A national postal operator runs goods-to-person picking halls, where shelves travel to the pickers. It is tendering for a fleet of shelf-lifting mobile robots. Each one drives under a shelf, lifts it, carries it to a station and turns it to show either face. The fleet is bought as one lot, so robots must be interchangeable, and local fitters must be able to change a battery or a wheel with hand tools.

The halls are indoors at 5 to 35 °C and fenced; staff enter only to recover a robot. Code labels lie on the floor and under the middle of each shelf. Docks supply 48 V through spring contacts that approach from behind, 100 mm above the floor, and reach 60 mm past the dock's face.

This is a middle-priced product. The maker is a sheet-metal and welding shop that buys in its drives. It can't pay for closed steel moulds for body-sized parts, and its fitters assemble without measuring machines.

| Need | Target or limit |
|---|---|
| Volume | 1,000 a year |
| Payload | 800 kg on a 1 × 1 m shelf, centre of mass up to 1 m high and 80 mm off the turning axis |
| Lift | 60 mm, within 3 s |
| Loaded quarter turn | within 3 s, turns unlimited |
| Speed | 2 m/s empty, 1.6 m/s loaded |
| Floor | 4% slopes, 4 mm steps |
| Shelf underside | 325 mm above the floor; 15 mm gap when lowered |
| Width, length | 780 mm between shelf legs; 1,020 mm |
| Own mass | 190 kg at most |
| Running time | 8 h a charge, moving 40% of the time at 1.2 m/s, half of that loaded |
| Safety | ISO 3691-4; stops without touching an obstacle ahead; emergency stops front and rear |

The designer's answer:

## What the loaded shelf asks

I size for the limits: 800 + 190 = 990 kg, or 9.7 kN.

- Slope: 9.7 kN × (0.04 + 0.015 rolling) = 534 N.
- Stop at 1 m/s²: about 830 N m of pitching moment, nearly all from the shelf.
- Lift: 800 kg plus about 35 kg of carriage and deck, 8.2 kN.
- Turn: 800 × (1² + 1²)/12 + 800 × 0.08² = 138 kg m². A quarter turn in 3 s needs 0.7 rad/s², or 97 N m.

## Three choices that settle the layout

| Question | Taken | Rejected |
|---|---|---|
| Keeping the drive wheels loaded | Rockers on three pivots | Sprung drive wheels: a loaded step needs 2.7 kN of preload at a friction of 0.5, which would lift the empty 1.9 kN robot. Six rigid wheels: a step under a caster can unload a drive wheel |
| Lifting | One crank, two coupled shafts, four links | Four 5 mm ball screws: their 7.2 N m is easy, but a belt must keep them in step around battery and cameras, and the brake holds the shelf up. One central jack blocks the cameras |
| Covers | Thermoformed plastic | Closed moulds are ruled out; folded steel can't follow double-curved corners |

## Six wheels that stay down

Two 200 mm drive wheels sit at mid-length, under the turning axis. Each shares a side rocker with a rear caster, and the front casters share a cross rocker. The frame therefore rests on three points and can't rock.

The side pivots are 130 mm behind the axle. With the casters trailing, the front contacts lie 321 mm ahead of it and the rear ones 325 mm behind. The drive wheels carry 321/451 × 195/325 = 43% of the weight, 4.1 kN. About the pivots, 100 mm up, a stop's moment is 830 − 990 × 0.1 = 731 N m, which moves 731/0.451 = 1.6 kN forward, out of 6.9 kN on the side pivots.

Steel toes and heels end the swing at 3°; a 4% change of slope is 2.3°.

A 4 mm step under both front casters, 80 mm in diameter, needs 2.8 kN × 0.48 = 1.35 kN of push. That is within the motors' peak and takes a friction of 0.33. With the load 80 mm forward it grows to 4.2 kN × 0.48 = 2.0 kN, just over the peak, so the robot must roll over such a step and not start against it. If it halts there, its controller backs it off by 200 mm and takes the step at 0.3 m/s: the climb needs 4.2 kN × 4 mm = 17 J, which 990 kg carries at 0.2 m/s.

## Sixty millimetres up, with no torque at either end

The 60 mm arms swing 30° each side of level: 2 × 60 × sin 30° = 60 mm. A 34.2 mm crank pulls a 70 mm lever on the front shaft, and tie bars bring the rear shaft along. Crank and rod are in line at both ends of the stroke, so a raised shelf doesn't load the motor. The four links stand at ±116 and ±106 mm around the turning axis.

Two 30 mm posts guide the carriage. Raised, 400 N m on the turntable puts 2.2 kN on each post and 2.2 × 171.5/93 = 4 kN on its upper bush. That is 4.4 N/mm² of the 29 allowed.

## A turntable with an open middle

The shelf label must be read from below, so nothing may stand between it and a camera on the axis. A slewing bearing with a 250 mm bore carries the deck, and an 18-tooth pinion drives its 126 outer teeth from the side. One camera looks up through the deck's 216 mm opening, another down through the floor plate. Their focus on the labels, 64 and 104 mm away, must still be worked out. Nothing electric turns, so turns are unlimited without a slip ring.

| Axis | Needed | Available | Next limit |
|---|---|---|---|
| Wheels, both | 534 N on the slope, 1.35 to 2.0 kN on a step | 2 × 31 N m / 0.1 m = 620 N rated, 1,860 N peak | Floor friction |
| Lift crank | 8.2 kN × 34.2 mm × 60/70 = 240 N m | 2.39 × 164 × 0.8 = 313 N m | Reducer, 412 N m |
| Turntable | 97 N m | 1.27 × 20 × 7 × 0.88 = 156 N m, 400 peak | Pinion bearings: 2.25 of 3.2 kN at peak |

The lift motor could peak at 940 N m at the crank, so its driver's current limit holds the motor to 2.5 N m and protects the reducer: 2.5 × 164 = 410 N m even without losses, and 328 N m with them.

## A frame cut flat, then made accurate

Two 12 mm ribs stand on a 4 mm floor plate. A 100 × 12 mm crossbar carries the side pivots 70 mm outside the ribs. The drive wheel bears 60% of the load 78 mm further out, so at 5.3 kN the bar alone sees 5,300 × (70 + 0.6 × 78) / 2,400 = 258 N/mm²; S235 yields at 235. Welded to work as one with the floor plate, it would see 145: those welds and their fatigue must be worked out before release, or the bar thickened.

Welding moves plates, so most locating bores, threads and seats are cut afterwards in jigs. Dowels then place the parts, and fitters needn't measure. That should make robots interchangeable, to be tested on the first lot.

| Pieces | Material | Process and what it asks |
|---|---|---|
| Frame, rockers, levers, carriage | S235; ribs and reducer mount S355 | Laser-cut, welded, reamed in jigs: flat outlines |
| Pivot seats | A356 | Sand-cast, milled: 1.5° draft |
| Wheels | Ductile iron, polyurethane tread | Hub cast and turned, tread cast on: two grooves key it |
| Crank; pins; pinion | C45; 42CrMo4 | Turned; journals ground; teeth hobbed and hardened |
| Deck, pad | 6061-T6, NBR | Laser-cut and routed; die-cut |
| Trays, flank rails; brackets | 5052-H32; DC01 | Laser-cut, bent |
| Covers; battery hatch | ABS; ABS V0 | Thermoformed, routed: open shapes, 2.7 mm wall |
| Lenses; scanner recess | PC; ABS | Small injection moulds |

Servos, reducers, slewing bearing, casters, guide housings, battery, scanner and all electronics but three small boards are bought.

## Covers that float

Plastic grows more than steel, so covers sit on the frame with 2 mm of play each way. Flanged sleeves take the screw load. Aluminium rails lie on foam tape along the shell. Rubber bumpers with switch strips form the skirt at nose and rear.

## Seeing and stopping

A safety scanner looks out of an open recess, 165 mm above the floor and 64° each way. Its field, both stop buttons, both bumpers and a gate stop by radio trip a two-channel relay. The motors brake at 1 m/s², or more gently when going ahead with a shelf aboard; then torque goes off and the brakes close.

Empty, from 2.2 m/s, that takes 2.4 m. The 3 m field reaches 2.9 m past the bumper, which leaves about 0.2 s for the electronics to react.

## Power and cables

The battery holds 48 V × 27 Ah = 1,296 Wh. The wheels average 87 N × 1.2 m/s × 0.4 / 0.83 = 50 W. With an estimated 86 W for electronics and 8 W for lift and turntable, 8 h takes 1,152 Wh.

Drivers and controls lie on two trays over the rockers. Four cables reach the carriage in a hanging U of 80 mm radius. Cables to the drive motors have free loops.

## Build and service

The frame is welded, machined and coated. Then come lift drive, linkage, bridge and carriage, followed by rockers, trays, slewing bearing, battery, bumpers and covers. The deck goes on last, with eight screws. The battery slides out once its hatch, with four screws, and its retainer, with two, are off and its plugs are pulled. For a wheel, deck, hood, scanner and body shell come off first; six screws then free it, and with the robot jacked up it drops through its slot in the floor plate.

## Against the brief

| Target | Verdict |
|---|---|
| 1,000 a year | Processes suit it; not costed |
| 800 kg, 1 m high, 80 mm off axis | To be tested once the crossbar is settled; worst caster load estimated at 306 of 375 kg |
| Lift 60 mm in 3 s | Stroke met, but 25 mm of it close the gap and the shelf rises 35: the buyer must say if that will do or a longer stroke is needed; 187° at 109°/s takes 1.7 s plus ramps, to be tested |
| Quarter turn in 3 s | Met by calculation: 2.4 s at rated torque |
| 2 and 1.6 m/s | Met on the level: 2.2 and 1.8 m/s; missed on 4% descents, where a loaded robot keeps to 0.9 m/s |
| 4% slope, 4 mm step | Slope met at rated torque; step missed from a standing start with the load forward, to be tested with a run-up; larger front casters if the buyer refuses that |
| 15 mm under the shelf | Met: 300 mm high, 25 mm gap |
| 780 and 1,020 mm | Met: 696 and 920 mm over the bumpers |
| 190 kg | Specified at 171 kg, from a piece-by-piece estimate. To be weighed |
| 8 h | To be tested: 11% left on paper, before the energy of starts and stops; the 144 Wh left cover 268 loaded starts to 1.8 m/s, so the routes must be counted and the battery enlarged if need be |
| Dock | Place met: contacts 100 mm high, 45 mm inside the bumper's face. Charging not shown: 15 iron phosphate cells fill at about 54 V, so the buyer must say if the docks reach it, or a step-up charger is needed |
| 5 to 35 °C | Cover play allows for 20 K; to be tested; heat under the closed covers at 35 °C must be worked out |
| Stop short of obstacles, ISO 3691-4 | To be tested and assessed |
| Stops front and rear | Met: one button at each end; they sit 80 to 100 mm in under a carried shelf's edge, so their reach must be assessed |
| Battery and wheel changed with hand tools | Met, but a wheel needs a jack, and deck, hood, scanner and shell off first |

These points stay open until tests and the buyer have answered:

- The raised deck opens a 62 mm gap over the hood. It is a crush point, so the robot belongs only in a fenced hall; the ISO 3691-4 assessment must say whether that is enough or a skirt has to close the gap. Staff who recover it can still reach in, so the gate stop below holds the lift too, by its brake. The deck then comes down only under the service pendant's enabling switch, with everyone clear, and at a creep: with the crank at 15° a second it sinks at 8 mm/s at most, and the 187° take 12 s.
- With an offset load, the lighter drive wheel may need a friction of 0.6 in a stop at 1 m/s². Dusty floors must be tried. At a friction of 0.5 that wheel would slide, so loaded stops ahead are eased to 0.75 m/s²: 0.6 × 0.75 = 0.45, and 1.8²/1.5 = 2.2 m still fits the field. Stops in reverse press the drive wheels down and stay at 1 m/s².
- A 4% descent takes 0.39 m/s² of those 0.75 and leaves 0.36. The relay closes the brakes after 2.5 s at the latest, so a loaded robot goes down at 0.36 × 2.5 = 0.9 m/s at most, and stops in 0.9²/0.72 = 1.1 m. At that speed its field is set to 1.5 m. From 1.6 m/s it would take 1.6²/0.72 = 3.6 m, past the scanner's reach: the buyer must allow the lower speed, or the drive wheels need more grip.
- Harder duty empties the battery early, so the robot must dock between jobs.
- The flanks have no bumper, and nothing scans behind. Reversing is held to 0.15 m/s. Staff inside could still be struck, so the fleet needs locks for the gates, which aren't in the model yet and are still to be agreed with the buyer. A request at a gate stops every robot, which halts picking during a recovery. It travels over the hall's wireless network in safe messages, and a relay that misses them for 0.5 s stops its robot too. All stand within 0.5 + 2.5 = 3 s, and the lock opens after 4 s. From inside a gate always opens, and that stops the robots as well. They start again only once it is shut and reset from outside, with everyone out. Whether the network keeps to 0.5 s all over a hall must be tried.

design.py (build123d, millimetres) builds the pieces and their assembly, and ends with product, the parts list, where each made piece names the folder of its shop programs. Its other words: bodies: what moves as one, the first standing still; joins: how the copies of a body hold; joints: a tree, each at 0 in the pose drawn; stops: copies that meet at the end of a range; loops: pins that close a linkage; couples: gears, screws, belts and cables; rolls: how it runs on the floor; cables: drawn only; order: each copy with the way it comes from, and how far; show: about six seconds of the product at work; along: threaded on before the wire is fixed; carries: the load of its use; yearly: how many are made in a year; spec: the ratings, loads, sizes and flows of such a product; drives: what moves each axis; tools: tool points with their payload; unit: two parts of one bought reducer or screw; tolerances: datums, sizes and fits that matter, by piece. Part 1 of 4:

FILE: design.py
"""Shelf-lifting warehouse robot: 800 kg on a turntable that lifts 60 mm. The nose points to -y; copy 1 of a pair is on +x."""
import math
from functools import cache

from build123d import *


def tan(angle):
    return math.tan(math.radians(angle))


def sin(angle):
    return math.sin(math.radians(angle))


def cos(angle):
    return math.cos(math.radians(angle))


def ring(diameter, count, start=0):
    return [(diameter / 2 * cos(start + 360 * k / count), diameter / 2 * sin(start + 360 * k / count)) for k in range(count)]


def corners(x, y):
    return [(x, y), (x, -y), (-x, y), (-x, -y)]


SIDES = (1, -1)
X, Y, Z = Vector(1, 0, 0), Vector(0, 1, 0), Vector(0, 0, 1)
ON_BASE = (Align.CENTER, Align.CENTER, Align.MIN)
UNDER = (Align.CENTER, Align.CENTER, Align.MAX)

# ---------------------------------------------------------------- body outline and covers
WIDTH, LENGTH, CLEARANCE, HOOD_TOP = 680, 890, 22, 289
SIDE_LEAN, END_LEAN = 3, 9
END_R, CORNER_R = 650, 110  # the rear is bowed like the nose
CROWN, CROWN_SIDE, CROWN_END = 28, 11, 26  # height of the blend into the top, and its width at flanks and ends
WALL, SEAM = 2.7, 1  # the wall that the sheet thins to
SKIRT_TOP, FLANK_TOP = 55, 270
CHIN_X, CHIN_Z = 104, 64  # lower corners of the white V
CHEEK_X, CHEEK_Z = 250, 184  # where the nose panel's seam meets the V
BROW_X, BROW_Z = 220, 277  # upper corners of the nose panel
CORNER_VIEW, CORNER_OFF = 45, 520  # lights and shoulders are laid out square to the corner, this far from the axis
SHOULDER_END, SHOULDER_R = 8, 260
LIGHT = [(-212, 66), (0, 66), (-16, 184), (-110, 143)]  # tip, heel, top, and a point of the bowed edge
PANE_PLAY, PANE_LAP, PANE_WALL, BOND = 0.5, 7, 2.5, 0.1  # the lenses and the rim of the scanner's recess stand flush, on a flange bonded behind the cover
WINDOW_W, WINDOW_H, WINDOW_Z, WINDOW_R = 194, 104, 174, 8  # the window is open: the scanner looks out of a black recess, through no pane
RECESS = [(-430, 0, 0, 0), (-398, 0.6, 6.5, 0.6), (-322, 32, 8, 2)]  # y, and how far its sides, floor and roof have drawn in there
RECESS_PORT, RECESS_PORT_Z = (114, 46), 174  # the scanner's housing and its plate pass through the back wall
BUTTON_X, BUTTON_Z, BUTTON_D, BEZEL = (-65, 0, 65), 248, 16, (35, 23, 1.5)
STOP_X, STOP_D = 131, 22
REAR_STOP_X, REAR_STOP_Z = 205, 240  # a second stop button on -x, the key switch for recovery on +x
PENDANT_Z, PENDANT_L = 186, 16  # the socket for the recovery pendant, under the key switch
PORT_W, PORT_H, PORT_Z = 96, 44, 100  # opening for the charging contacts
HATCH_W, HATCH_Z, HATCH_R = 324, (SKIRT_TOP, 248), 10  # the battery slides out through this opening
STRIP, STRIP_X, STRIP_BOND, STRIP_NUTS = (36, 170), 159, 0.3, [(-9, -66), (-9, 66)]  # bonded behind each side of it
HOOD_HOLE, HOOD_SCREWS, SPACER_FLATS = 570, corners(287, 228), 17
FLANK_SCREW_Y, FLANK_SCREW_Z, HATCH_SCREW_HOLE = (-70, 160), 72, 7.2
# where a cover meets the frame it floats 2 each way: 0.5 for the frame, 0.75 for the forming, 0.6 for 20 K
FLOAT, LIMITER_D, LIMITER_FLANGE, LIMITER_T = 2, 8, 17, 1
COVER_HOLE, LUG_WASHERS = LIMITER_D + 2 * FLOAT, {4: (4.3, 12, 1.6), 5: (5.3, 15, 2)}  # thick washers, DIN 7349, bridge the lugs' wide holes
# the bumpers switch after 4; they stand 20 ahead of the covers at nose and rear, and 10 on the flank side of each corner
BUMPER_DEPTH, BUMPER_LEAD, BUMPER_SIDE, BUMPER_FROM = 15, 15, 8, 252
LUG_X, LUG_W, LUG_FOOT, LUG_RISE, LUG_HOLE = 170, 40, 42, 28, 28
TAIL_FOOT, TAIL_RISE, TAIL_HOLE, TAIL_BOND = 122, 45, 112, 0.38  # lugs from the trays back the two switches at the rear
CHIN_STRAP, TAIL_STRAP, STRAP_BOND = (242, SKIRT_TOP + 2, 108), (360, HATCH_Z[1] + 1.5, 278), 0.2  # width, lower and upper edge; bonded behind the seams
CHEEK_TAB, CHEEK_TAB_AT, CHEEK_TAB_BOND = (30, 34), (250, 192), 0.2  # where nose, hood and shell meet
FLANK_RAIL_X, FLANK_RAIL_Z, FLANK_RAIL_EAR = (292, 314), (238, 264), 26  # its top flange, and its leg on the shell
TAPE_W, TAPE_T, TAPE_Z = 19, 1.1, 249  # foam tape between rail and shell lets the plastic grow along the metal

# ---------------------------------------------------------------- deck
DECK_D, DECK_T, DECK_Z, DECK_RIM_D, DECK_RIM_T = 616, 12, 285, 560, 6
DECK_HOLE, DECK_BEVEL, DECK_DISH, DECK_DISH_DEPTH = 216, 5, 270, 2
PAD_D, PAD_HOLE, PAD_T = DECK_D - 2, 410, 3
DECK_SCREWS = ring(340, 8, 22.5)

# ---------------------------------------------------------------- frame
FLOOR_T, THICK, BULKHEAD_T, BULKHEAD_H, STRINGER_H = 4, 12, 10, 64, 36
FLOOR_Z = CLEARANCE + FLOOR_T
BAR_Z, BAR_W, BAR_L, BAR_EAR = FLOOR_Z + THICK, 100, 536, 18
RIB_X, RIB_FRONT, RIB_REAR, RIB_HEEL, TRAY_Z = 138, -270, 300, 28, 210
RIB_MID, RIB_LEAD, RIB_LEAD_ANGLE = RIB_X + THICK / 2, 4, 30  # the rear ends are bevelled to lead the battery in
BULKHEAD_Y = (RIB_FRONT, 249)
SILL_T, SILL_H, SILL_L, SILL_X = 3, 56, 500, 337
CARRIER_T, CARRIER_H = 4, 25
REST_X, REST_FOOT, REST_TOP, REST_GAP = 55, (-414, -394), 88, 1
PILLAR_D, PILLAR_L, PILLAR_THREAD = 16, TRAY_Z - CLEARANCE, 14
TRAY_SCREW_Y, EDGE_THREAD = (-258, -98, 230), 16
WHEEL_SLOT, DRIVE_SLOT, CASTER_HOLE, CAMERA_HOLE = (60, 208), (128, 92), (148, 144), 96  # the wheel drops out through its slot; casters: rear, front

# ---------------------------------------------------------------- wheels and rockers
WHEEL_D, WHEEL_W, WHEEL_X, TREAD = 200, 44, 276, 8
AXLE_Z = WHEEL_D / 2
TREAD_KEY, TREAD_KEY_Z = (6, 1.5), (11, 33)  # grooves in the rim key the tread
HUB_D, HUB_WEB, HUB_PILOT, HUB_PAD, HUB_WELL = WHEEL_D - 2 * TREAD, 10, 40, 90, 174
WHEEL_SCREWS = ring(64, 6, 30)
# the frame stands on the side pivots and the front one, and the drive wheels carry 45% of it. With 800 kg at a height of 1.1 m, anywhere within 90 of the axis,
# all six wheels stay down in a start at 0.5 m/s2 and a stop at 1 m/s2; the lighter wheel needs a friction of 0.6 at most, and a caster takes 306 kg at most
ROCKER_X, PIVOT_Y, REAR_CASTER_Y, FRONT_CASTER_X, FRONT_CASTER_Y, ROCK = 220, 130, 305, 123, -341, 3
CHEEK_T, CHEEK_GAP, CHEEK_ARCH = 8, 70, 60
CHEEK_AT = (CHEEK_GAP + CHEEK_T) / 2
CHEEK_TOP, CROSS_TOP, CROSS_ARM = 201, 124, 22
TOE, HEEL = (56, 72), (36, 48)  # the cheeks' steel stops, from the pivot; each lies flat on the frame at the end of the swing
PAD_W, CASTER_PAD_L, CASTER_PAD_R, ROCKER_PAD_T = 100, 90, 14, 10
GEARBOX, GEARBOX_W, GEARBOX_NECK = 100, 96, 100  # right-angle reducer: section, width, and axle to motor face
GEARBOX_SCREWS, GEARBOX_DOWELS = corners(18, 32), [(0, 32), (0, -32)]
CASTER_H, CASTER_WHEEL, CASTER_TRAIL, CASTER_SCREWS = 110, 80, 20, corners(20, 30)
CASTER_TREAD, CASTER_GAP = 28, 13
SEAT_L, SEAT_W, SEAT_FOOT, SEAT_POST, SEAT_DRAFT, SEAT_SCREWS = 96, 63, 14, 42, 1.5, corners(18, 36)
SEAT_H, SEAT_DOWELS = AXLE_Z - BAR_Z, [(0, 36), (0, -36)]
JOURNAL, JOURNAL_PLAY, BUSH_D, BUSH_L, BUSH_FLANGE, BUSH_PLAY = 20, 0.04, 25, 22, 3, 0.05  # the bushes' bores are E7
FLANGE_D, FLANGE_T, FLANGE_SCREWS = 56, 6, ring(40, 4, 45)
ROCKER_PIN_L, STUB_L = CHEEK_GAP + 2 * CHEEK_T, 38

# ---------------------------------------------------------------- lift: crank, rod, two coupled shafts with bell cranks, four links
STROKE, SWING, ARM, TIE_ARM, LINK = 60, 30, 60, 70, 97  # the arms swing this far each side of level
SHAFT_Y, SHAFT_Z, SHAFT_D, SHAFT_BORE, SHAFT_L, SHAFT_SEAT = (-54, 158), 155, 38, 24, 269, 28
LEVER_SEAT, FORK_SEAT, SLIP, FORK_RING_WALL = 36, 34, 0.4, 4  # turned shoulders place the drive lever and the inner bell cranks, and rings the outer ones
TIP = (-ARM * cos(SWING), -ARM * sin(SWING))  # the link's pin and the tie's pin, from the shaft, deck lowered
TIE = (TIE_ARM * sin(SWING), -TIE_ARM * cos(SWING))
LUG_Z = SHAFT_Z + TIP[1] + LINK
LINK_X, FORK_T, FORK_GAP, FORK_HUB, FORK_EYE, LINK_EYE, LINK_BEVEL = 116, 6, 13, 28, 17, 15, 1.5
FORK_X = [side * LINK_X + way * (FORK_GAP + FORK_T) / 2 for side in SIDES for way in SIDES]
FORK_W = FORK_GAP + 2 * FORK_T
PIN_D, PIN_PLAY, PIN_HEAD, PIN_HEAD_T, PIN_TAIL, LINK_BUSH_D = 16, 0.05, 21, 2, 4.5, 18
CLIP_GROOVE, CLIP_T, CLIP_SLOT, CLIP_PLAY = 12, 1.3, 1.35, 1  # DIN 6799 - 12; the play takes up plate tolerance and coat
PIN_END, LIMIT_GAP = LINK_X + FORK_W / 2 + PIN_TAIL, 3  # the pins' tails pass the ribs at 5; the limit switches are set to this gap
TIE_WAIST, TIE_BLEND = 22, 12  # the tie bars are waisted: the rear links' feet come down over them
LEVER_X, LEVER_T, ROD_X = 79.5, 8, 92.5
DRIVE_PIN_GRIP = LINK_X + FORK_W / 2 - LEVER_X + LEVER_T / 2
CRANK_Y, CRANK_Z, THROW, CRANK_D, CRANK_T, CRANK_X = -178, 120, 34.2, 108, 16, 68
CRANK_SCREWS, CRANK_PILOT, CRANK_SEAT = [p for k, p in enumerate(ring(72, 8)) if k not in (0, 1, 7)], 28, 24
CRANK_PIN_HEAD, CRANK_WELL, CRANK_WELL_DEPTH = 28, 32, 3  # the pin's head is shut in between crank and reducer
BALL_BORE, BALL_D, BALL_W = 20, 35, 16  # spherical plain bearing GE 20 UK
BALL_SEAT, BALL_SEAT_LIMITS = BALL_D - 0.03, [-0.012, 0.013]  # P7: the press fit alone keeps the rod on the outer ring
TO_TIE = (SHAFT_Y[0] + TIE[0] - CRANK_Y, SHAFT_Z + TIE[1] - CRANK_Z)
CRANK_ANGLE, ROD = math.degrees(math.atan2(TO_TIE[1], TO_TIE[0])), math.hypot(*TO_TIE) - THROW  # lowered, crank and rod are in line
CRANK_TURN = round(180 + CRANK_ANGLE - math.degrees(math.atan2(TO_TIE[1], TO_TIE[0] - 2 * TIE[0])))  # raised, they are in line again
MOUNT_X, MOUNT_REAR, MOUNT_TOP, REDUCER_D, REDUCER_PILOT, REDUCER_FLANGE, REDUCER_BACK = 45, -92, 204, 160, 118, 20, 63
MOUNT_SEAM, MOUNT_RELIEF = 40, 4  # above this height the mount stands off the bulkhead, so no weld comes within 35 of its bore
REDUCER_SCREWS, CABLE_PLATE_SCREWS, SMALL_EDGE_THREAD = ring(140, 6, 30), (-32, 32), 11
POST_X, POST_Y, POST_D, POST_L, POST_THREAD, POST_SEAT = 92, 15, 30, 195, 30, 3
BRIDGE_Z, BRIDGE_T, BRIDGE_Y, BRIDGE_SCREW_Y, BRIDGE_DOWEL_Y = 164, 10, (-22, 50), (-8, 36), 14
FACING, BRIDGE_SEAT = 1, BRIDGE_Y[1] - BRIDGE_Y[0] + 1  # this much is milled off both faces of the bridge and, after welding, off its seats on the ribs
BRIDGE_DOWEL, BRIDGE_DOWEL_L, BRIDGE_DOWEL_IN = 6, 16, 9
BUSHING_D, BUSHING_L, BUSHING_FLANGE, BUSHING_SCREWS = 45, 123, 10, ring(60, 4, 45)  # a housing with its flange in the middle and a plain bush in each end
GUIDE_BUSH_L, GUIDE_PLAY = 30, 0.07  # raised, the turntable's 400 N m put 4 kN on each upper bush: 4.5 N/mm2 of the 29 that it bears

# ---------------------------------------------------------------- carriage and turntable drive
CARRIAGE_Z, CARRIAGE_R, CARRIAGE_LUG_W = 244, 158, 40
CARRIAGE_TOP, SLEW_SEAT, SLEW_SEAT_DEPTH = CARRIAGE_Z + THICK, (246, 320), 1  # the bearing's seat is faced after welding
SLEW_Z, SLEW_BORE, SLEW_RACE, SLEW_RING_H, SLEW_STEP = CARRIAGE_TOP - SLEW_SEAT_DEPTH, 250, 310, 26, 4
SLEW_SCREWS, SLEW_DOWELS = ring(276, 8, 22.5), ring(276, 2, 90)
MODULE, RING_TEETH, PINION_TEETH, RING_FACE, BACKLASH = 3, 126, 18, 18, 0.08
PINION_Y = MODULE * (RING_TEETH + PINION_TEETH) / 2
PINION_Z, PINION_HUB, PINION_HUB_L, PINION_FACE, PINION_BORE, PINION_WELL, PINION_WELL_DEPTH = 248, 34, 9.5, 21, 20, 27, 5.3
KEY_W, KEY_TOP, MOTOR_KEY_W = 6, 12.8, 5  # keyway to DIN 6885
PLANETARY_D, PLANETARY_L, PLANETARY_PILOT, PLANETARY_SEAT, PLANETARY_SCREWS = 80, 88, 60, 3.5, ring(70, 4, 45)
GUARD_HALF, GUARD_LEG, GUARD_R, GUARD_T, GUARD_H = 38, 22, 14, 3, 22
ZERO_AT, ZERO_GAP, FLAG, FLAG_SCREWS = (-62, 206), 2, (48, 20, 4), [(-14, 0), (14, 0)]
CAMERA_SCREWS, CAMERA_H, CAMERA_RING, CRADLE_W, CRADLE_DEPTH, CRADLE_HALF, CRADLE_EAR = [(-14, 0), (14, 0)], 60, 64, 40, 43, 37, 25
SHROUD_D, SHROUD_POST_HOLE, CARRIAGE_WINDOW, CARRIAGE_WINDOW_Y = 244, 26, (136, 58), 78
CRADLE_SCREWS = [(side * (CRADLE_HALF + 16), 0) for side in SIDES]
# the four cables to the carriage hang side by side in a U of R80, 8 diameters of the thickest, and roll between two guides that they are tied to
LOOP_X, LOOP_Y, LOOP_W, LOOP_FOOT, LOOP_SCREWS = 85, 106, 52, 22, [(12, -15), (12, 15)]
LOOP_LANES, LOOP_SLOTS, LOOP_SLOT = {"camera": -16, "motor": -5, "zero": 6, "encoder": 16}, (-21, -11.5, 2, 11, 21), (3, 7)
HANGER_END, HANGER_TIE, STAY_END, STAY_TIE = 130, 145, 185, 175

# servo motors: flange, pilot, bolt circle, screw, shaft, shaft length, body length
BIG_SERVO, SMALL_SERVO = (80, 70, 90, 6, 19, 35, 156), (60, 50, 70, 5, 14, 30, 124)
WHEEL_RATIO, LIFT_RATIO, TURN_RATIO = 14, 164, 20

# ---------------------------------------------------------------- electrics
SHEET, STOUT_SHEET = 2, 3
TRAY_TOP, TRAY_X, TRAY_L, TRAY_LIP, TRAY_HOLE, TRAY_HOLE_D = TRAY_Z + SHEET, 316, 560, 16, (176, -200), 36
SHELF_TOP, SHELF_SCREWS = TRAY_TOP + STOUT_SHEET, [(side * 200, -266) for side in SIDES]
SHELF = [(215, -234), (215, -350), (185, -378), (108, -388), (70, -311)]  # cut back round the scanner's recess
BATTERY, BATTERY_Y, BATTERY_Z, RAIL_X = (274, 130, 175), BULKHEAD_Y[1] + BULKHEAD_T, 68, 56
RETAINER_W, RETAINER_DROP, RETAINER_HOOK = 130, 12, 60
RETAINER_Y, RETAINER_SCREW_Z = BATTERY_Y + BATTERY[1], BATTERY_Z - RETAINER_DROP / 2
RETAINER_SCREWS, CONTACT_SCREWS = [(side * RAIL_X, RETAINER_SCREW_Z) for side in SIDES], [(side * 36, PORT_Z) for side in SIDES]
SCANNER_Y, SCANNER_SCREWS = -370, corners(36, 18)  # it hangs head down; its plane lies 165 above the floor and is free for 64 degrees each way
SCANNER_BODY, SCANNER_FRONT, SCANNER_H, SCANNER_HEAD = (107, 102, 38), 44, 80, (86, 72)  # the sizes of a SICK nanoScan3
SCANNER_PLATE, SCANNER_PLATE_Y, SCANNER_PLATE_SCREWS = (96, 102, 4), -348, [(side * 36, -304) for side in SIDES]
SPEAKER_AT, SPEAKER_SCREWS = (-95, -42), corners(27, 27)
BOARD_T, STANDOFF_H, STANDOFF_HOLE = 1.6, 8, 4.2
IO_BOARD, IO_BOARD_Y, IO_BOARD_SCREWS = (130, 60), -266, corners(60, 25)
IO_PLUGS = {"controller": (-38, 22), "front limit": (-18, 22), "rear limit": (-2, 22), "right light": (58, 0), "left light": (-58, 0),
            "left button": (-42, -22), "middle button": (0, -22), "right button": (42, -22)}
# the light board is a wedge as long as its lens, alike about its axis so that it serves both sides: x and half width of tip and heel
LED_BOARD, LED_BOARD_SCREWS, LED_PLUG, BOARD_PLUG_H = [(-131, 4.5), (66, 56)], [(-30, 0), (30, 0)], (50, 0), 7
LED_COLUMNS = [(60, 6, 19), (40, 5, 20), (20, 4, 24), (0, 4, 20), (-20, 4, 18), (-40, 3, 20), (-60, 2, 20), (-80, 2, 18), (-96, 2, 14), (-106, 2, 10), (-116, 1, 0), (-126, 1, 0)]  # x, count, pitch
LED_AT, LED_Z, LED_TURN, LED_LEAN, LED_SLANT = (252, -350), 105, 28, 8, 14
LED_BRACKET_W, LED_FOOT, LED_FOOT_SCREWS = 74, 36, [(-27, -24), (-27, 24)]
EAR, EAR_T, SOCKET, ANGLED = 6, 3, (14, 12, 10), (16, 24, 16)  # thin cables have upright plugs; thick ones have angled plugs and leave level
# boxes on the trays: size, places (side, outward, lengthwise), upright plugs, angled plugs
BOXES = {
    "Servo driver": ((110, 70, 30), [(1, 228, -130), (-1, 228, -130), (1, 228, -45), (-1, 228, -45)], [(-21, -18), (-21, 18)], [(0, 0), (21, 0), (42, 0)]),
    "Brake chopper": ((110, 60, 30), [(1, 228, 32)], [(47, -22)], [(-21, 16)]),
    "Bus block": ((110, 50, 30), [(1, 228, 100)], [], [(x, -13) for x in (-21, -4.5, 12, 28.5, 45)] + [(-21, 13), (12, 13)]),
    "Converter": ((110, 56, 30), [(1, 228, 160)], [(x, 12) for x in (13, 29, 45)], []),
    "Contactor": ((66, 44, 34), [(1, 204, 215)], [(0, 0)], [(-21, 0), (21, 0)]),
    "Fuse": ((70, 26, 34), [(1, 246, 262)], [], [(-21, 0), (21, 0)]),
    "Controller": ((110, 110, 30), [(-1, 228, 58)], [(x, y) for y in (-42, 42) for x in (-19, -3, 13, 29, 45)], []),
    "Safety relay": ((110, 80, 26), [(-1, 228, 160)], [(x, y) for y in (-22, 22) for x in range(-45, 46, 15)] + [(-45, 0), (-15, 0)], []),
    "Radio switch": ((100, 40, 24), [(-1, 214, 226)], [(x, 0) for x in range(-36, 37, 18)], []),
}
RIBBED = ("Servo driver", "Brake chopper", "Converter", "Controller")

THREAD_PITCH = {3: 0.5, 4: 0.7, 5: 0.8, 6: 1, 8: 1.25, 10: 1.5, 12: 1, 16: 2}
CLEAR_HOLE = {3: 3.4, 4: 4.5, 5: 5.5, 6: 6.6, 8: 9, 10: 11, 16: 17.5}
TAP_DRILL = {5: 4.2, 6: 5, 16: 14}
CLINCH_HOLE, CLINCH_BODY = {4: 5.4, 5: 6.4}, {4: 7.9, 5: 8.7}  # self-clinching nuts
DOWEL_D, DOWEL_L, SNUG = 8, 20, 0.02  # seats are this much under a dowel that is pressed in, and over what is slid in
DOWEL_SEAT = DOWEL_D - SNUG
LEAD_IN = 0.5  # chamfer at the mouth of each fitted bore


# ================================================================ features that many pieces share
def at(x, y, z, up=Z, across=None):
    """A place whose z points up, and whose x points across."""
    return Location(Plane((x, y, z), x_dir=across or (Y if abs(Vector(up).X) > 0.9 else X), z_dir=up))


def holes(points, diameter):
    """Round holes in the sketch at hand."""
    with Locations(*points):
        Circle(diameter / 2, mode=Mode.SUBTRACT)


def bores(places, diameter, depth):
    """Flat-ended bores in the part at hand, down from each place."""
    with Locations(*places):
        Cylinder(diameter / 2, depth, align=UNDER, mode=Mode.SUBTRACT)


def countersinks(places, size):
    """Seats for ISO 10642 heads."""
    with Locations(*places):
        Cone(1, 1.12 * size, 1.12 * size - 1, align=UNDER, mode=Mode.SUBTRACT)


def lead_ins(places, diameter):
    with Locations(*places):
        Cone(diameter / 2 - 0.2, diameter / 2 + LEAD_IN, LEAD_IN + 0.2, align=UNDER, mode=Mode.SUBTRACT)


def both_mouths(points, thickness):
    """The two ends of bores through a plate."""
    return [place for x, y in points for place in (at(x, y, thickness), at(x, y, 0, up=-Z))]


def dowel_slot(point, diameter, turn=0):
    """The second dowel of a pair stands in a slot that points at the first, so their spacing needn't match."""
    with BuildSketch(mode=Mode.PRIVATE) as slot:
        with Locations(point):
            SlotOverall(diameter + 2, diameter + SNUG, rotation=turn)
    return slot.face()


def drilled_depth(size, thread):
    return thread + 3 * THREAD_PITCH[size]


def blind_threads(places, size, thread):
    """Tapped holes, with the tap drill's run-out and point."""
    core, depth = TAP_DRILL[size] / 2, drilled_depth(size, thread)
    with BuildPart(mode=Mode.PRIVATE) as cutter:
        with BuildSketch(Plane.XZ):
            Polygon((0, 0), (0, -depth - 0.6 * core), (core, -depth), (core, -thread), (size / 2, -thread), (size / 2, 0), align=None)
        revolve(axis=Axis.Z)
    add([place * cutter.part for place in places], mode=Mode.SUBTRACT)


def half_section(*points):
    """The half section (radius, z) of a turned piece."""
    with BuildSketch(Plane.XZ, mode=Mode.PRIVATE) as section:
        with BuildLine():
            Polyline(*points, close=True)
        make_face()
    return section.sketch


def bent_section(middle, thickness):
    """The section (x, z) of a sheet that is bent along its middle line, with an inside radius of one thickness."""
    with BuildSketch(Plane.XZ, mode=Mode.PRIVATE) as section:
        with BuildLine():
            FilletPolyline(*middle, radius=1.5 * thickness)
        trace(line_width=thickness)
    return section.sketch


def belt(*eyes):
    """The outline round two eyes (x, y, radius)."""
    (ax, ay, ar), (bx, by, br) = eyes
    way, spread = math.degrees(math.atan2(by - ay, bx - ax)), math.degrees(math.acos((ar - br) / math.hypot(bx - ax, by - ay)))
    rim = lambda x, y, r, angle: (x + r * cos(angle), y + r * sin(angle))
    with BuildSketch(mode=Mode.PRIVATE) as outline:
        with BuildLine():
            ThreePointArc(rim(ax, ay, ar, way + spread), rim(ax, ay, ar, way + 180), rim(ax, ay, ar, way - spread))
            Line(rim(ax, ay, ar, way - spread), rim(bx, by, br, way - spread))
            ThreePointArc(rim(bx, by, br, way - spread), rim(bx, by, br, way), rim(bx, by, br, way + spread))
            Line(rim(bx, by, br, way + spread), rim(ax, ay, ar, way + spread))
        make_face()
    return outline.face()


def round_off(sketch, points, radius):
    """Rounds the corners of the sketch at hand that lie at these points."""
    fillet([v for v in sketch.vertices() if any(math.dist((v.X, v.Y), p) < 0.01 for p in points)], radius)


def gear_outline(teeth):
    """Involute teeth of 20 degrees, the first on +x."""
    pitch = MODULE * teeth / 2
    base, root, tip = pitch * cos(20), pitch - 1.25 * MODULE, pitch + MODULE
    involute = lambda r: math.degrees(math.sqrt(max(r**2 / base**2 - 1, 0)) - math.acos(min(base / r, 1)))
    half = lambda r: math.degrees((math.pi * MODULE / 2 - BACKLASH) / 2 / pitch) + involute(pitch) - involute(r)
    foot, blend = root + 0.6 * MODULE, math.degrees(0.42 * MODULE / root)
    flank = [foot + (tip - foot) * k / 6 for k in range(7)]
    edges = []
    for k in range(teeth):
        point = lambda r, angle: Vector(r * cos(360 * k / teeth + angle), r * sin(360 * k / teeth + angle))
        for way in SIDES:
            edges.append(Edge.make_spline([point(r, way * half(r)) for r in flank]))
            edges.append(Edge.make_three_point_arc(point(foot, way * half(foot)), point(root + 0.18 * MODULE, way * (half(foot) + 0.3 * blend)), point(root, way * (half(foot) + blend))))
        edges.append(Edge.make_three_point_arc(point(tip, -half(tip)), point(tip, 0), point(tip, half(tip))))
        edges.append(Edge.make_line(point(root, half(foot) + blend), point(root, 360 / teeth - half(foot) - blend)))
    return Face(Wire(edges))


# ================================================================ the skin, and the covers cut from it
def plan_sizes(z, inset=0.0):
    """Half width, half length, corner radius and end radius of the leaning wall at a height."""
    rise = z - CLEARANCE
    return WIDTH / 2 - rise * tan(SIDE_LEAN) - inset, LENGTH / 2 - rise * tan(END_LEAN) - inset / cos(END_LEAN), CORNER_R - inset, END_R - inset


def corner_centre(half_w, half_l, corner, end):
    return half_w - corner, half_l - end + math.sqrt((end - corner) ** 2 - (half_w - corner) ** 2)


def plan(half_w, half_l, corner, end):
    """The body from above: straight flanks, bowed ends, round corners."""
    cx, cy = corner_centre(half_w, half_l, corner, end)
    tx, ty = cx * end / (end - corner), half_l - end + (cy - half_l + end) * end / (end - corner)
    with BuildSketch(mode=Mode.PRIVATE) as outline:
        with BuildLine():
            for s in (1, -1):
                Line((s * half_w, -s * cy), (s * half_w, s * cy))
                RadiusArc((s * half_w, s * cy), (s * tx, s * ty), -corner)
                RadiusArc((s * tx, s * ty), (-s * tx, s * ty), -end)
                RadiusArc((-s * tx, s * ty), (-s * half_w, s * cy), -corner)
        make_face()
    return outline.face()


@cache
def skin(inset=0.0, bottom=CLEARANCE):
    """The whole body as one solid, or the room that lies an inset inside it."""
    knee, crown = HOOD_TOP - CROWN, []
    for angle in range(0, 91, 15):
        z, turn = knee + (CROWN - inset) * sin(angle), 1 - cos(angle)
        half_w, half_l, corner, end = plan_sizes(z, inset)
        even = 0.3 * inset * sin(angle) ** 2 * sin(2 * angle)  # keeps the wall's thickness over the flank's tight blend
        side, nose = (CROWN_SIDE - inset) * turn + even, (CROWN_END - inset) * turn
        crown.append(Pos(Z=z) * plan(half_w - side, half_l - nose, corner - side, end - nose))
    with BuildPart(mode=Mode.PRIVATE) as body:
        loft([Pos(Z=bottom) * plan(*plan_sizes(bottom, inset)), crown[0]], ruled=True)
        loft(crown)
    return body.part


def nose_y(x, z, inset=0.0):
    """Where the bowed nose lies."""
    _, half_l, _, end = plan_sizes(z, inset)
    return -(half_l - end + math.sqrt(end**2 - x**2))


def on_skin(x, z, inset=0.0, end=-1):
    """A place on the nose (or, with end 1, the rear), its z square to the skin and outward."""
    across = math.sqrt(END_R**2 - x**2)
    out = Vector(x, end * across, across * tan(END_LEAN)).normalized()
    return at(*(Vector(x, -end * nose_y(x, z), z) - out * inset), up=out, across=Z.cross(out).normalized())


def on_flank(side, y, z, inset=0.0):
    out = Vector(side * cos(SIDE_LEAN), 0, sin(SIDE_LEAN))
    return at(*(Vector(side * plan_sizes(z)[0], y, z) - out * inset), up=out, across=Y * side)


FRONT = Plane.XZ.offset(LENGTH / 2 + 5)  # seen from the front: x across, z up
REAR = Plane((0, LENGTH / 2 + 5, 0), x_dir=-X, z_dir=Y)
CHEEK_U = CHEEK_X * cos(CORNER_VIEW) + nose_y(CHEEK_X, CHEEK_Z) * sin(CORNER_VIEW)
BUTTON_PLACES = [on_skin(x, BUTTON_Z) for x in BUTTON_X]
RELEASE_PLACE, REAR_STOP_PLACE = TAIL_SWITCHES = [on_skin(side * REAR_STOP_X, REAR_STOP_Z, end=1) for side in SIDES]
PENDANT_PLACE = on_skin(REAR_STOP_X, PENDANT_Z, end=1)
STOP_PLACES = [on_skin(STOP_X, BUTTON_Z), REAR_STOP_PLACE]
FLANK_PLACES = [on_flank(side, y, FLANK_SCREW_Z) for side in SIDES for y in FLANK_SCREW_Y]


def corner_plane(side):
    """Square to a front corner; its x runs from the nose toward the flank on +x, and the other way on -x."""
    out = Vector(side * sin(CORNER_VIEW), -cos(CORNER_VIEW), 0)
    return Plane(out * CORNER_OFF, x_dir=(cos(CORNER_VIEW), side * sin(CORNER_VIEW), 0), z_dir=out)


def nose_outline(grow=0.0):
    """The nose panel from the front."""
    with BuildSketch(mode=Mode.PRIVATE) as outline:
        Polygon((-CHIN_X, CHIN_Z), (CHIN_X, CHIN_Z), (CHEEK_X, CHEEK_Z), (BROW_X, BROW_Z), (-BROW_X, BROW_Z), (-CHEEK_X, CHEEK_Z), align=None)
        for x, z, radius in ((BROW_X, BROW_Z, 45), (CHIN_X, CHIN_Z, 16), (CHEEK_X, CHEEK_Z, 6)):
            round_off(outline, [(x, z), (-x, z)], radius)
        if grow:
            offset(amount=grow)
    return outline.face()


def shoulder_outline(side, grow=0.0):
    """What is white at a front corner: above the line that sweeps from the V up to the flank's top."""
    points = [(CHEEK_U - 20, CHEEK_Z - 10), (CHEEK_U - 2, CHEEK_Z - 2), (SHOULDER_END, FLANK_TOP), (200, FLANK_TOP), (200, 320), (CHEEK_U - 80, 320), (CHEEK_U - 80, CHEEK_Z)]
    with BuildSketch(mode=Mode.PRIVATE) as outline:
        Polygon(*[(side * u, z) for u, z in points[::side]], align=None)
        round_off(outline, [(side * SHOULDER_END, FLANK_TOP)], SHOULDER_R)
        round_off(outline, [(side * points[1][0], points[1][1])], 12)
        if grow:
            offset(amount=grow)
    return outline.face()


def light_outline(side, grow=0.0):
    """A corner light: a wedge with a bowed upper edge."""
    tip, heel, top, bow = [(side * u, z) for u, z in LIGHT]
    with BuildSketch(mode=Mode.PRIVATE) as outline:
        with BuildLine():
            Polyline(*(tip, heel, top)[::side])
            ThreePointArc(*(top, bow, tip)[::side])
        make_face()
        for point, radius in ((top, 16), (heel, 9), (tip, 6)):
            round_off(outline, [point], radius)
        if grow:
            offset(amount=grow)
    return outline.face()


def window_outline(grow=0.0):
    with BuildSketch(mode=Mode.PRIVATE) as outline:
        with Locations((0, WINDOW_Z)):
            RectangleRounded(WINDOW_W + 2 * grow, WINDOW_H + 2 * grow, WINDOW_R + grow)
    return outline.face()


def port_outline():
    with BuildSketch(mode=Mode.PRIVATE) as outline:
        with Locations((0, PORT_Z)):
            RectangleRounded(PORT_W, PORT_H, 8)
    return outline.face()


def hatch_outline(grow=0.0, below=0.0):
    """The opening runs down to the bumper."""
    with BuildSketch(mode=Mode.PRIVATE) as outline:
        with Locations((0, HATCH_Z[1] + grow)):
            Rectangle(HATCH_W + 2 * grow, HATCH_Z[1] - HATCH_Z[0] + 2 * grow + below, align=(Align.CENTER, Align.MAX))
        fillet(outline.vertices().group_by(Axis.Y)[-1], HATCH_R + grow)
    return outline.face()


def strap_outline(width, low, high):
    with BuildSketch(mode=Mode.PRIVATE) as outline:
        with Locations((0, (low + high) / 2)):
            RectangleRounded(width, high - low, 6)
    return outline.face()


def prism(plane, face, depth=150):
    return Solid.extrude(plane * face, plane.z_dir * -depth)


def slab(z0, z1):
    return Solid.make_box(1000, 1000, z1 - z0, Plane((-500, -500, z0)))


@cache
def hollow_skin():
    with BuildPart(mode=Mode.PRIVATE) as shell:
        add(skin())
        add(skin(WALL, 0), mode=Mode.SUBTRACT)
    return shell.part


def make_body_shell():
    with BuildPart() as shell:
        add(hollow_skin())
        add(slab(SKIRT_TOP + SEAM, FLANK_TOP), mode=Mode.INTERSECT)
        add([prism(FRONT, nose_outline(SEAM)), prism(REAR, hatch_outline())], mode=Mode.SUBTRACT)
        for side in SIDES:
            add(prism(corner_plane(side), shoulder_outline(side), 240), mode=Mode.SUBTRACT)
            add(prism(corner_plane(side), light_outline(side, PANE_PLAY)), mode=Mode.SUBTRACT)
        bores([place * Pos(Z=2) for place in FLANK_PLACES], COVER_HOLE, 8)
        bores([PENDANT_PLACE * Pos(Z=2)], BUTTON_D + 0.5, 8)
        bores([place * Pos(Z=2) for place in TAIL_SWITCHES], STOP_D + 0.5, 8)
    return shell.part


def make_hood():
    with BuildPart() as white:
        add(slab(FLANK_TOP + SEAM, 330))
        for side in SIDES:
            add(prism(corner_plane(side), shoulder_outline(side, -SEAM), 240))
    with BuildPart() as hood:
        add(hollow_skin())
        add(white.part, mode=Mode.INTERSECT)
        add(prism(FRONT, nose_outline(SEAM)), mode=Mode.SUBTRACT)
        bores([(0, 0, HOOD_TOP + 2)], HOOD_HOLE, 8)
        bores([(x, y, HOOD_TOP + 2) for x, y in HOOD_SCREWS], COVER_HOLE, 8)
    return hood.part


def make_nose_panel():
    with BuildPart() as panel:
        add(hollow_skin())
        add(prism(FRONT, nose_outline()), mode=Mode.INTERSECT)
        add(prism(FRONT, window_outline(PANE_PLAY)), mode=Mode.SUBTRACT)
        bores([place * Pos(Z=2) for place in BUTTON_PLACES], BUTTON_D + 0.5, 8)
        bores([STOP_PLACES[0] * Pos(Z=2)], STOP_D + 0.5, 8)
    return panel.part


def strip_place(side):
    """The inner face of a nut strip, which runs straight up the leaning wall; its x points outward."""
    wall = Plane(on_skin(side * STRIP_X, sum(HATCH_Z) / 2, WALL + STRIP_BOND + SHEET, end=1))
    return at(*wall.origin, up=wall.z_dir, across=wall.z_dir.cross(Vector(0, -sin(END_LEAN), cos(END_LEAN))) * side)


HATCH_PLACES = [strip_place(side) * Pos(x, y, SHEET + STRIP_BOND + WALL) for side in SIDES for x, y in STRIP_NUTS]


def make_battery_hatch():
    with BuildPart() as hatch:
        add(hollow_skin())
        add(prism(REAR, hatch_outline(-SEAM)), mode=Mode.INTERSECT)
        add(prism(REAR, port_outline()), mode=Mode.SUBTRACT)
        bores([place * Pos(Z=2) for place in HATCH_PLACES], HATCH_SCREW_HOLE, 8)
    return hatch.part


@cache
def make_nut_strip():
    with BuildPart() as strip:
        with BuildSketch():
            RectangleRounded(*STRIP, 4)
            holes(STRIP_NUTS, CLINCH_HOLE[5])
        extrude(amount=SHEET)
    return strip.part


STRAP_BACK = 2 * WALL + STRAP_BOND


def strap(plane, size):
    """A doubler that follows the inside of the covers."""
    with BuildPart() as doubler:
        add(skin(WALL + STRAP_BOND))
        add(prism(plane, strap_outline(*size)), mode=Mode.INTERSECT)
        add(skin(STRAP_BACK, 0), mode=Mode.SUBTRACT)
    return doubler.part


def make_chin_strap():
    """Joins the shell's two front wings to the nose panel."""
    return strap(FRONT, CHIN_STRAP)


def make_tail_strap():
    """Doubles the shell over the hatch, and laps the hood's rear edge."""
    return strap(REAR, TAIL_STRAP)


@cache
def make_cheek_tab():
    with BuildPart() as tab:
        with BuildSketch():
            RectangleRounded(*CHEEK_TAB, 4)
        extrude(amount=SHEET)
    return tab.part


FLANK_RAIL_TOP = HOOD_TOP - WALL - SHEET
FLANK_RAIL = [(x, FLANK_RAIL_TOP + SHEET / 2) for x in FLANK_RAIL_X] + [(plan_sizes(z, WALL + TAPE_T + SHEET / 2)[0], z) for z in FLANK_RAIL_Z[::-1]]
FLANK_RAIL_END = HOOD_SCREWS[0][1] + FLANK_RAIL_EAR / 2


def flank_rail_ears():
    with BuildSketch(mode=Mode.PRIVATE) as ears:
        with Locations(*HOOD_SCREWS[:2]):
            RectangleRounded(FLANK_RAIL_EAR, FLANK_RAIL_EAR, 4)
    return ears.sketch


@cache
def make_flank_rail():
    """Bonded along the shell's upper edge. The hood lies on it, and the hood's screws hold both."""
    with BuildPart() as rail:
        extrude(bent_section(FLANK_RAIL, SHEET), amount=FLANK_RAIL_END, both=True)
        extrude(Pos(Z=FLANK_RAIL_TOP) * flank_rail_ears(), amount=SHEET)
        bores([(x, y, FLANK_RAIL_TOP + SHEET) for x, y in HOOD_SCREWS[:2]], COVER_HOLE, SHEET)
    return rail.part


@cache
def make_rail_tape():
    with BuildPart() as tape:
        with BuildSketch(Plane.XZ):
            with Locations((plan_sizes(TAPE_Z, WALL + TAPE_T / 2)[0], TAPE_Z)):
                Rectangle(TAPE_T, TAPE_W, rotation=SIDE_LEAN)
        extrude(amount=FLANK_RAIL_END, both=True)
    return tape.part


PANE_BACK = WALL + BOND + PANE_WALL


def under_skin(plane, face, inset):
    """What lies behind a face of the plane and deeper than inset under the skin, in the plane's own frame."""
    with BuildPart(mode=Mode.PRIVATE) as plug:
        add(plane.to_local_coords(skin(inset)))
        add(prism(Plane.XY, face), mode=Mode.INTERSECT)
    return plug.part


def pane(plane, outline):
    """A pane that fills its opening flush, on a flange behind the cover."""
    with BuildPart() as glass:
        add(under_skin(plane, outline(0), 0))
        add(under_skin(plane, outline(PANE_LAP), WALL + BOND))
        add(under_skin(plane, outline(-PANE_WALL), PANE_WALL), mode=Mode.SUBTRACT)
        add(plane.to_local_coords(skin(PANE_BACK)), mode=Mode.SUBTRACT)
    return glass.part


@cache
def make_right_lens():
    return pane(corner_plane(1), lambda grow: light_outline(1, grow))


def make_left_lens():
    with BuildPart() as lens:
        add(mirror(make_right_lens(), about=Plane.YZ, mode=Mode.PRIVATE))
    return lens.part


def recess_room(wall=0.0):
    """The room in the scanner's recess, in the frame of the front view; with a wall, its outside."""
    with BuildPart(mode=Mode.PRIVATE) as room:
        for y, sides, floor, roof in RECESS:
            with BuildSketch(Plane.XY.offset(FRONT.origin.Y - y - wall * (y == RECESS[-1][0]))):
                with Locations((0, WINDOW_Z + (floor - roof) / 2)):
                    grow = wall - PANE_WALL
                    RectangleRounded(WINDOW_W + 2 * (grow - sides), WINDOW_H + 2 * grow - floor - roof, WINDOW_R + grow)
        loft(ruled=True)
    return room.part


def recess_port():
    with BuildPart(mode=Mode.PRIVATE) as port:
        with BuildSketch(Plane.XY.offset(FRONT.origin.Y - RECESS[-1][0])):
            with Locations((0, RECESS_PORT_Z)):
                RectangleRounded(*RECESS_PORT, 3, align=(Align.CENTER, Align.MIN))
        extrude(amount=-PANE_WALL)
    return port.part


def make_scanner_recess():
    """A matt black tub that lines the window and closes the body round the scanner."""
    with BuildPart() as recess:
        add(under_skin(FRONT, window_outline(), 0))
        add(under_skin(FRONT, window_outline(PANE_LAP), WALL + BOND))
        add(FRONT.to_local_coords(skin(PANE_BACK)), mode=Mode.SUBTRACT)
        add(recess_room(PANE_WALL) & FRONT.to_local_coords(skin(PANE_BACK - 1)))
        add([recess_room(), recess_port()], mode=Mode.SUBTRACT)
    return recess.part


@cache
def make_button_bezel():
    with BuildPart() as bezel:
        with BuildSketch():
            SlotOverall(*BEZEL[:2])
            holes([(0, 0)], BUTTON_D + 0.3)
        extrude(amount=BEZEL[2])
    return bezel.part


def lug_place(side):
    """Where a nose lug's foot meets the panel; its x points outward."""
    skin_place = Plane(on_skin(side * LUG_X, SHELF_TOP, WALL + 0.33))
    return at(skin_place.origin.X, skin_place.origin.Y, SHELF_TOP, across=skin_place.x_dir.cross(Z))


def lug_line(wall, foot, rise, back=0.0):
    """The middle line of a lug: its foot, and its leg up the leaning wall."""
    lean = math.degrees(math.asin(Plane(wall).z_dir.Z))
    knee = -STOUT_SHEET / 2 * (1 / cos(lean) + tan(lean)) - back
    return [(-foot, STOUT_SHEET / 2), (knee, STOUT_SHEET / 2), (knee - rise * sin(lean), STOUT_SHEET / 2 + rise * cos(lean))]


NOSE_LUG = lug_line(on_skin(LUG_X, SHELF_TOP), LUG_FOOT, LUG_RISE, 0.07)
LUG_SCREWS = [tuple((lug_place(side) * Pos(-LUG_HOLE, 0)).position)[:2] for side in SIDES]


@cache
def make_nose_lug():
    with BuildPart() as lug:
        extrude(bent_section(NOSE_LUG, STOUT_SHEET), amount=LUG_W / 2, both=True)
        bores([(-LUG_HOLE, 0, STOUT_SHEET)], 5 + 2 * FLOAT, STOUT_SHEET)
    return lug.part


def tail_lug_place(switch):
    """Where a tail lug's foot meets the shell, straight down the wall from its switch; its x points outward."""
    wall = Plane(switch * Pos(Z=-WALL - TAIL_BOND))
    return at(*(wall.origin - wall.y_dir * (wall.origin.Z - TRAY_TOP) / wall.y_dir.Z), across=wall.x_dir.cross(Z))


TAIL_LUGS, TAIL_LUG = [tail_lug_place(switch) for switch in TAIL_SWITCHES], lug_line(RELEASE_PLACE, TAIL_FOOT, TAIL_RISE)
TAIL_SCREWS = [tuple((place * Pos(-TAIL_HOLE, 0)).position)[:2] for place in TAIL_LUGS]


@cache
def make_tail_lug():
    with BuildPart() as lug:
        extrude(bent_section(TAIL_LUG, STOUT_SHEET), amount=LUG_W / 2, both=True)
        bores([(-TAIL_HOLE, 0, STOUT_SHEET)], 4 + 2 * FLOAT, STOUT_SHEET)
        bores([TAIL_LUGS[0].inverse() * RELEASE_PLACE], STOP_D + 0.5, 10)
    return lug.part


def inner_plan(inset):
    return WIDTH / 2 - inset, LENGTH / 2 - inset, CORNER_R - inset, END_R - inset


@cache
def make_bumper():
    """Soft safety bumper with a switch strip in it; it forms the skirt at nose and rear."""
    with BuildPart() as bumper:
        extrude(Pos(Z=CLEARANCE) * plan(WIDTH / 2 + BUMPER_SIDE, LENGTH / 2 + BUMPER_LEAD, CORNER_R + BUMPER_SIDE, END_R + BUMPER_LEAD), amount=SKIRT_TOP - CLEARANCE, dir=Z)
        fillet(bumper.edges().group_by(Axis.Z)[-1], 2)
        add(Solid.make_box(2 * WIDTH, 250, SKIRT_TOP, Plane((-WIDTH, BUMPER_FROM, 0))), mode=Mode.INTERSECT)
        extrude(plan(*inner_plan(BUMPER_DEPTH)), amount=100, dir=Z, mode=Mode.SUBTRACT)
    return bumper.part


# ================================================================ deck
FLAG_PLACE = Pos(*ZERO_AT) * Rot(Z=math.degrees(math.atan2(ZERO_AT[1], ZERO_AT[0])) + 90)
FLAG_HOLES = [tuple((FLAG_PLACE * Pos(x, y)).position)[:2] for x, y in FLAG_SCREWS]


def make_deck():
    dish, step = DECK_T - DECK_DISH_DEPTH, DECK_T - DECK_RIM_T
    with BuildPart() as deck:
        revolve(half_section((DECK_HOLE / 2, 0), (DECK_RIM_D / 2, 0), (DECK_RIM_D / 2, step), (DECK_D / 2, step), (DECK_D / 2, DECK_T), (DECK_DISH / 2, DECK_T),
                             (DECK_DISH / 2, dish), (DECK_HOLE / 2 + DECK_BEVEL, dish), (DECK_HOLE / 2, dish - DECK_BEVEL)), Axis.Z)
        bores([(x, y, DECK_T) for x, y in DECK_SCREWS], CLEAR_HOLE[8], DECK_T)
        countersinks([(x, y, DECK_T) for x, y in DECK_SCREWS], 8)
        bores([(x, y, DECK_T) for x, y in FLAG_HOLES], 5, DECK_T)
    return deck.part


def make_deck_pad():
    with BuildPart() as pad:
        with BuildSketch():
            Circle(PAD_D / 2)
            holes([(0, 0)], PAD_HOLE)
        extrude(amount=PAD_T)
    return pad.part


def make_zero_flag():
    with BuildPart() as flag:
        with BuildSketch():
            RectangleRounded(*FLAG[:2], 3)
            holes(FLAG_SCREWS, CLEAR_HOLE[5])
        extrude(amount=FLAG[2])
        countersinks([(x, y, FLAG[2]) for x, y in FLAG_SCREWS], 5)
    return flag.part


# ================================================================ welded frame
SEAT_PLACES = [at(side * ROCKER_X, PIVOT_Y, BAR_Z, across=X * side) for side in SIDES] + [at(0, FRONT_CASTER_Y, BAR_Z, across=-Y)]  # x along the pivot
CASTERS = [(side * ROCKER_X, REAR_CASTER_Y) for side in SIDES] + [(side * FRONT_CASTER_X, FRONT_CASTER_Y) for side in SIDES]
LED_PLACES = [at(side * LED_AT[0], LED_AT[1], FLOOR_Z, across=(side * sin(LED_TURN), -cos(LED_TURN), 0)) for side in SIDES]  # x toward the lens
LOOP_STAY, LOOP_HANGER = Pos(LOOP_X, LOOP_Y, BAR_Z), at(-LOOP_X - SHEET, LOOP_Y, CARRIAGE_Z, up=-Z)


def spots(places, points):
    """Where the points of each place lie, from above."""
    return [tuple((place * Pos(x, y)).position)[:2] for place in places for x, y in points]


SIDE_SEAT_HOLES, FRONT_SEAT_HOLES = spots(SEAT_PLACES[:2], SEAT_SCREWS), spots(SEAT_PLACES[2:], SEAT_SCREWS)
SIDE_SEAT_DOWELS, FRONT_SEAT_DOWELS = spots(SEAT_PLACES[:2], SEAT_DOWELS), spots(SEAT_PLACES[2:], SEAT_DOWELS)
SPEAKER_THREADS, BRACKET_THREADS = spots([Pos(*SPEAKER_AT)], SPEAKER_SCREWS), spots(LED_PLACES, LED_FOOT_SCREWS)
STAY_THREADS, HANGER_THREADS = spots([LOOP_STAY], LOOP_SCREWS), spots([LOOP_HANGER], LOOP_SCREWS)

def make_floor_plate():
    with BuildPart() as floor:
        with BuildSketch():
            add(plan(*inner_plan(BUMPER_DEPTH)))
            Rectangle(2 * SILL_X, SILL_L)
            with Locations(*[(side * (WHEEL_X + WHEEL_W / 2 + 2), 0) for side in SIDES]):
                RectangleRounded(*WHEEL_SLOT, 8, mode=Mode.SUBTRACT)
            with Locations(*[(side * (ROCKER_X + 10), 0) for side in SIDES]):
                RectangleRounded(*DRIVE_SLOT, 8, mode=Mode.SUBTRACT)
            holes(CASTERS[:2], CASTER_HOLE[0])
            holes(CASTERS[2:], CASTER_HOLE[1])
            holes([(0, 0)], CAMERA_HOLE)
            holes(SIDE_SEAT_HOLES + FRONT_SEAT_HOLES + SIDE_SEAT_DOWELS + FRONT_SEAT_DOWELS, 12)
            holes(STAY_THREADS, 6)
            holes(HOOD_SCREWS, PILLAR_D + 0.2)  # these place the pillars
            with Locations(*[(SPEAKER_AT[0] + 13 * k, SPEAKER_AT[1]) for k in (-1, 0, 1)]):
                SlotOverall(38, 6, rotation=90, mode=Mode.SUBTRACT)  # the speaker's grille
            holes(SPEAKER_THREADS + BRACKET_THREADS, 4)
        extrude(amount=FLOOR_T)
    return floor.part


def make_crossbar():
    """Carries the side pivots. Its ears reach forward under the rockers' toes."""
    front, rear, ear = PIVOT_Y - BAR_W / 2, PIVOT_Y + BAR_W / 2, PIVOT_Y - TOE[1] - 2
    outer, inner = BAR_L / 2, 2 * ROCKER_X - BAR_L / 2
    half = [(inner, front), (inner, ear), (inner + BAR_EAR, ear), (inner + BAR_EAR, front), (outer - BAR_EAR, front), (outer - BAR_EAR, ear), (outer, ear), (outer, rear)]
    with BuildPart() as bar:
        with BuildSketch() as outline:
            Polygon(*half, *[(-x, y) for x, y in half[::-1]], align=None)
            fillet(outline.vertices(), 3)
            holes(SIDE_SEAT_HOLES, 10)
            holes(STAY_THREADS, 4)
            holes(SIDE_SEAT_DOWELS, DOWEL_SEAT)
        extrude(amount=THICK)
        lead_ins([(x, y, THICK) for x, y in SIDE_SEAT_DOWELS], DOWEL_SEAT)
    return bar.part


def make_front_pad():
    front = FRONT_CASTER_Y - BAR_W / 2
    with BuildPart() as pad:
        with BuildSketch():
            with Locations((0, (front + RIB_FRONT) / 2)):
                RectangleRounded(BAR_W, RIB_FRONT - front, 3)
            holes(FRONT_SEAT_HOLES, 10)
            holes(FRONT_SEAT_DOWELS, DOWEL_SEAT)
        extrude(amount=THICK)
        lead_ins([(x, y, THICK) for x, y in FRONT_SEAT_DOWELS], DOWEL_SEAT)
    return pad.part


STUB_HOLES = [(y, SHAFT_Z) for y in SHAFT_Y]
STUB_THREADS = [(y + u, z + v) for y, z in STUB_HOLES for u, v in FLANGE_SCREWS]
LIMIT_HOLES = [(SHAFT_Y[0] + way * TIE[0], SHAFT_Z + TIE[1]) for way in SIDES]  # the switches look at the end of the tie bar's pin, at each end of its swing
RIB_EDGE_THREADS = [(y, TRAY_Z) for y in TRAY_SCREW_Y] + [(y, BRIDGE_Z) for y in BRIDGE_SCREW_Y]


def rib_outline():
    """Drawn in the robot's y and z."""
    bar = (PIVOT_Y - BAR_W / 2 - 0.3, PIVOT_Y + BAR_W / 2 + 0.3)
    gap, rough = (BRIDGE_Y[0] - 4, BRIDGE_Y[1] + 4), BRIDGE_Z + FACING
    motor_notch = [(CRANK_Y + 68, 74), (CRANK_Y - 68, 74)]
    with BuildSketch(mode=Mode.PRIVATE) as outline:
        Polygon((RIB_FRONT, FLOOR_Z), (bar[0], FLOOR_Z), (bar[0], BAR_Z), (bar[1], BAR_Z), (bar[1], FLOOR_Z), (RIB_REAR - RIB_HEEL, FLOOR_Z), (RIB_REAR, FLOOR_Z + RIB_HEEL),
                (RIB_REAR, 90), (262, 110), (246, TRAY_Z), (gap[1], TRAY_Z), (gap[1], rough), (gap[0], rough), (gap[0], TRAY_Z),
                (CRANK_Y + 68, TRAY_Z), *motor_notch, (CRANK_Y - 68, TRAY_Z), (RIB_FRONT, TRAY_Z), align=None)
        round_off(outline, motor_notch, 10)
        round_off(outline, [(y, rough) for y in gap], 3)
        for y, z, width, height in ((66, 100, 126, 72), (198, 86, 96, 66), (96, 172, 52, 44), (212, 160, 36, 44)):
            with Locations((y, z)):
                RectangleRounded(width, height, 15, mode=Mode.SUBTRACT)
        holes([(CRANK_Y, CRANK_Z - 70)], 16)  # for the driver to the reducer's lowest screw
        holes(STUB_HOLES, JOURNAL)
        holes(STUB_THREADS, 5)
        holes(LIMIT_HOLES, 12)
    return outline.face()


@cache
def make_rib():
    seat, dowel = (BRIDGE_DOWEL - SNUG) / 2, at(BRIDGE_DOWEL_Y, BRIDGE_Z, THICK / 2, up=Y)
    with BuildPart() as rib:
        extrude(rib_outline(), amount=THICK, dir=Z)
        with BuildSketch(Plane.XZ):
            for face, way in ((0, 1), (THICK, -1)):
                Polygon(*[(RIB_REAR - RIB_LEAD / tan(RIB_LEAD_ANGLE), face), (RIB_REAR, face), (RIB_REAR, face + way * RIB_LEAD)][::way], align=None)
        extrude(amount=-TRAY_Z, mode=Mode.SUBTRACT)
        with Locations((sum(BRIDGE_Y) / 2, BRIDGE_Z)):
            Box(BRIDGE_SEAT, FACING, THICK, align=(Align.CENTER, Align.MIN, Align.MIN), mode=Mode.SUBTRACT)
        lead_ins(both_mouths(STUB_HOLES, THICK), JOURNAL)
        blind_threads([at(y, z, THICK / 2, up=Y) for y, z in RIB_EDGE_THREADS], 6, EDGE_THREAD)
        add(dowel * revolve(half_section((0, 0), (0, -BRIDGE_DOWEL_L - 0.6 * seat), (seat, -BRIDGE_DOWEL_L), (seat, 0)), Axis.Z, mode=Mode.PRIVATE), mode=Mode.SUBTRACT)
        lead_ins([dowel], 2 * seat)
    return rib.part


@cache
def make_bulkhead():
    with BuildPart() as bulkhead:
        Box(2 * RIB_X, BULKHEAD_H, BULKHEAD_T, align=(Align.CENTER, Align.MIN, Align.MIN))
    return bulkhead.part


def make_stringer():
    """Holds the reducer mount's rear end against the rod's thrust, low enough for the rod to pass over."""
    with BuildPart() as stringer:
        Box(2 * RIB_X, STRINGER_H, BULKHEAD_T, align=(Align.CENTER, Align.MIN, Align.MIN))
    return stringer.part


@cache
def make_battery_rail():
    """Drawn in the robot's y and z; the battery slides on it, over the bumper. The retainer's screw goes into its end, straight in through the hatch."""
    arch = [(BATTERY_Y + 18, BATTERY_Z - 14), (RETAINER_Y - 22, BATTERY_Z - 14)]
    with BuildPart() as rail:
        with BuildSketch() as outline:
            Polygon((BATTERY_Y, FLOOR_Z), (arch[0][0], FLOOR_Z), *arch, (arch[1][0], FLOOR_Z), (RETAINER_Y, FLOOR_Z), (RETAINER_Y, BATTERY_Z), (BATTERY_Y, BATTERY_Z), align=None)
            round_off(outline, arch, 12)
            round_off(outline, [(RETAINER_Y, BATTERY_Z)], 2)
        extrude(amount=BULKHEAD_T)
        blind_threads([at(RETAINER_Y, RETAINER_SCREW_Z, BULKHEAD_T / 2, up=X)], 5, SMALL_EDGE_THREAD)
    return rail.part
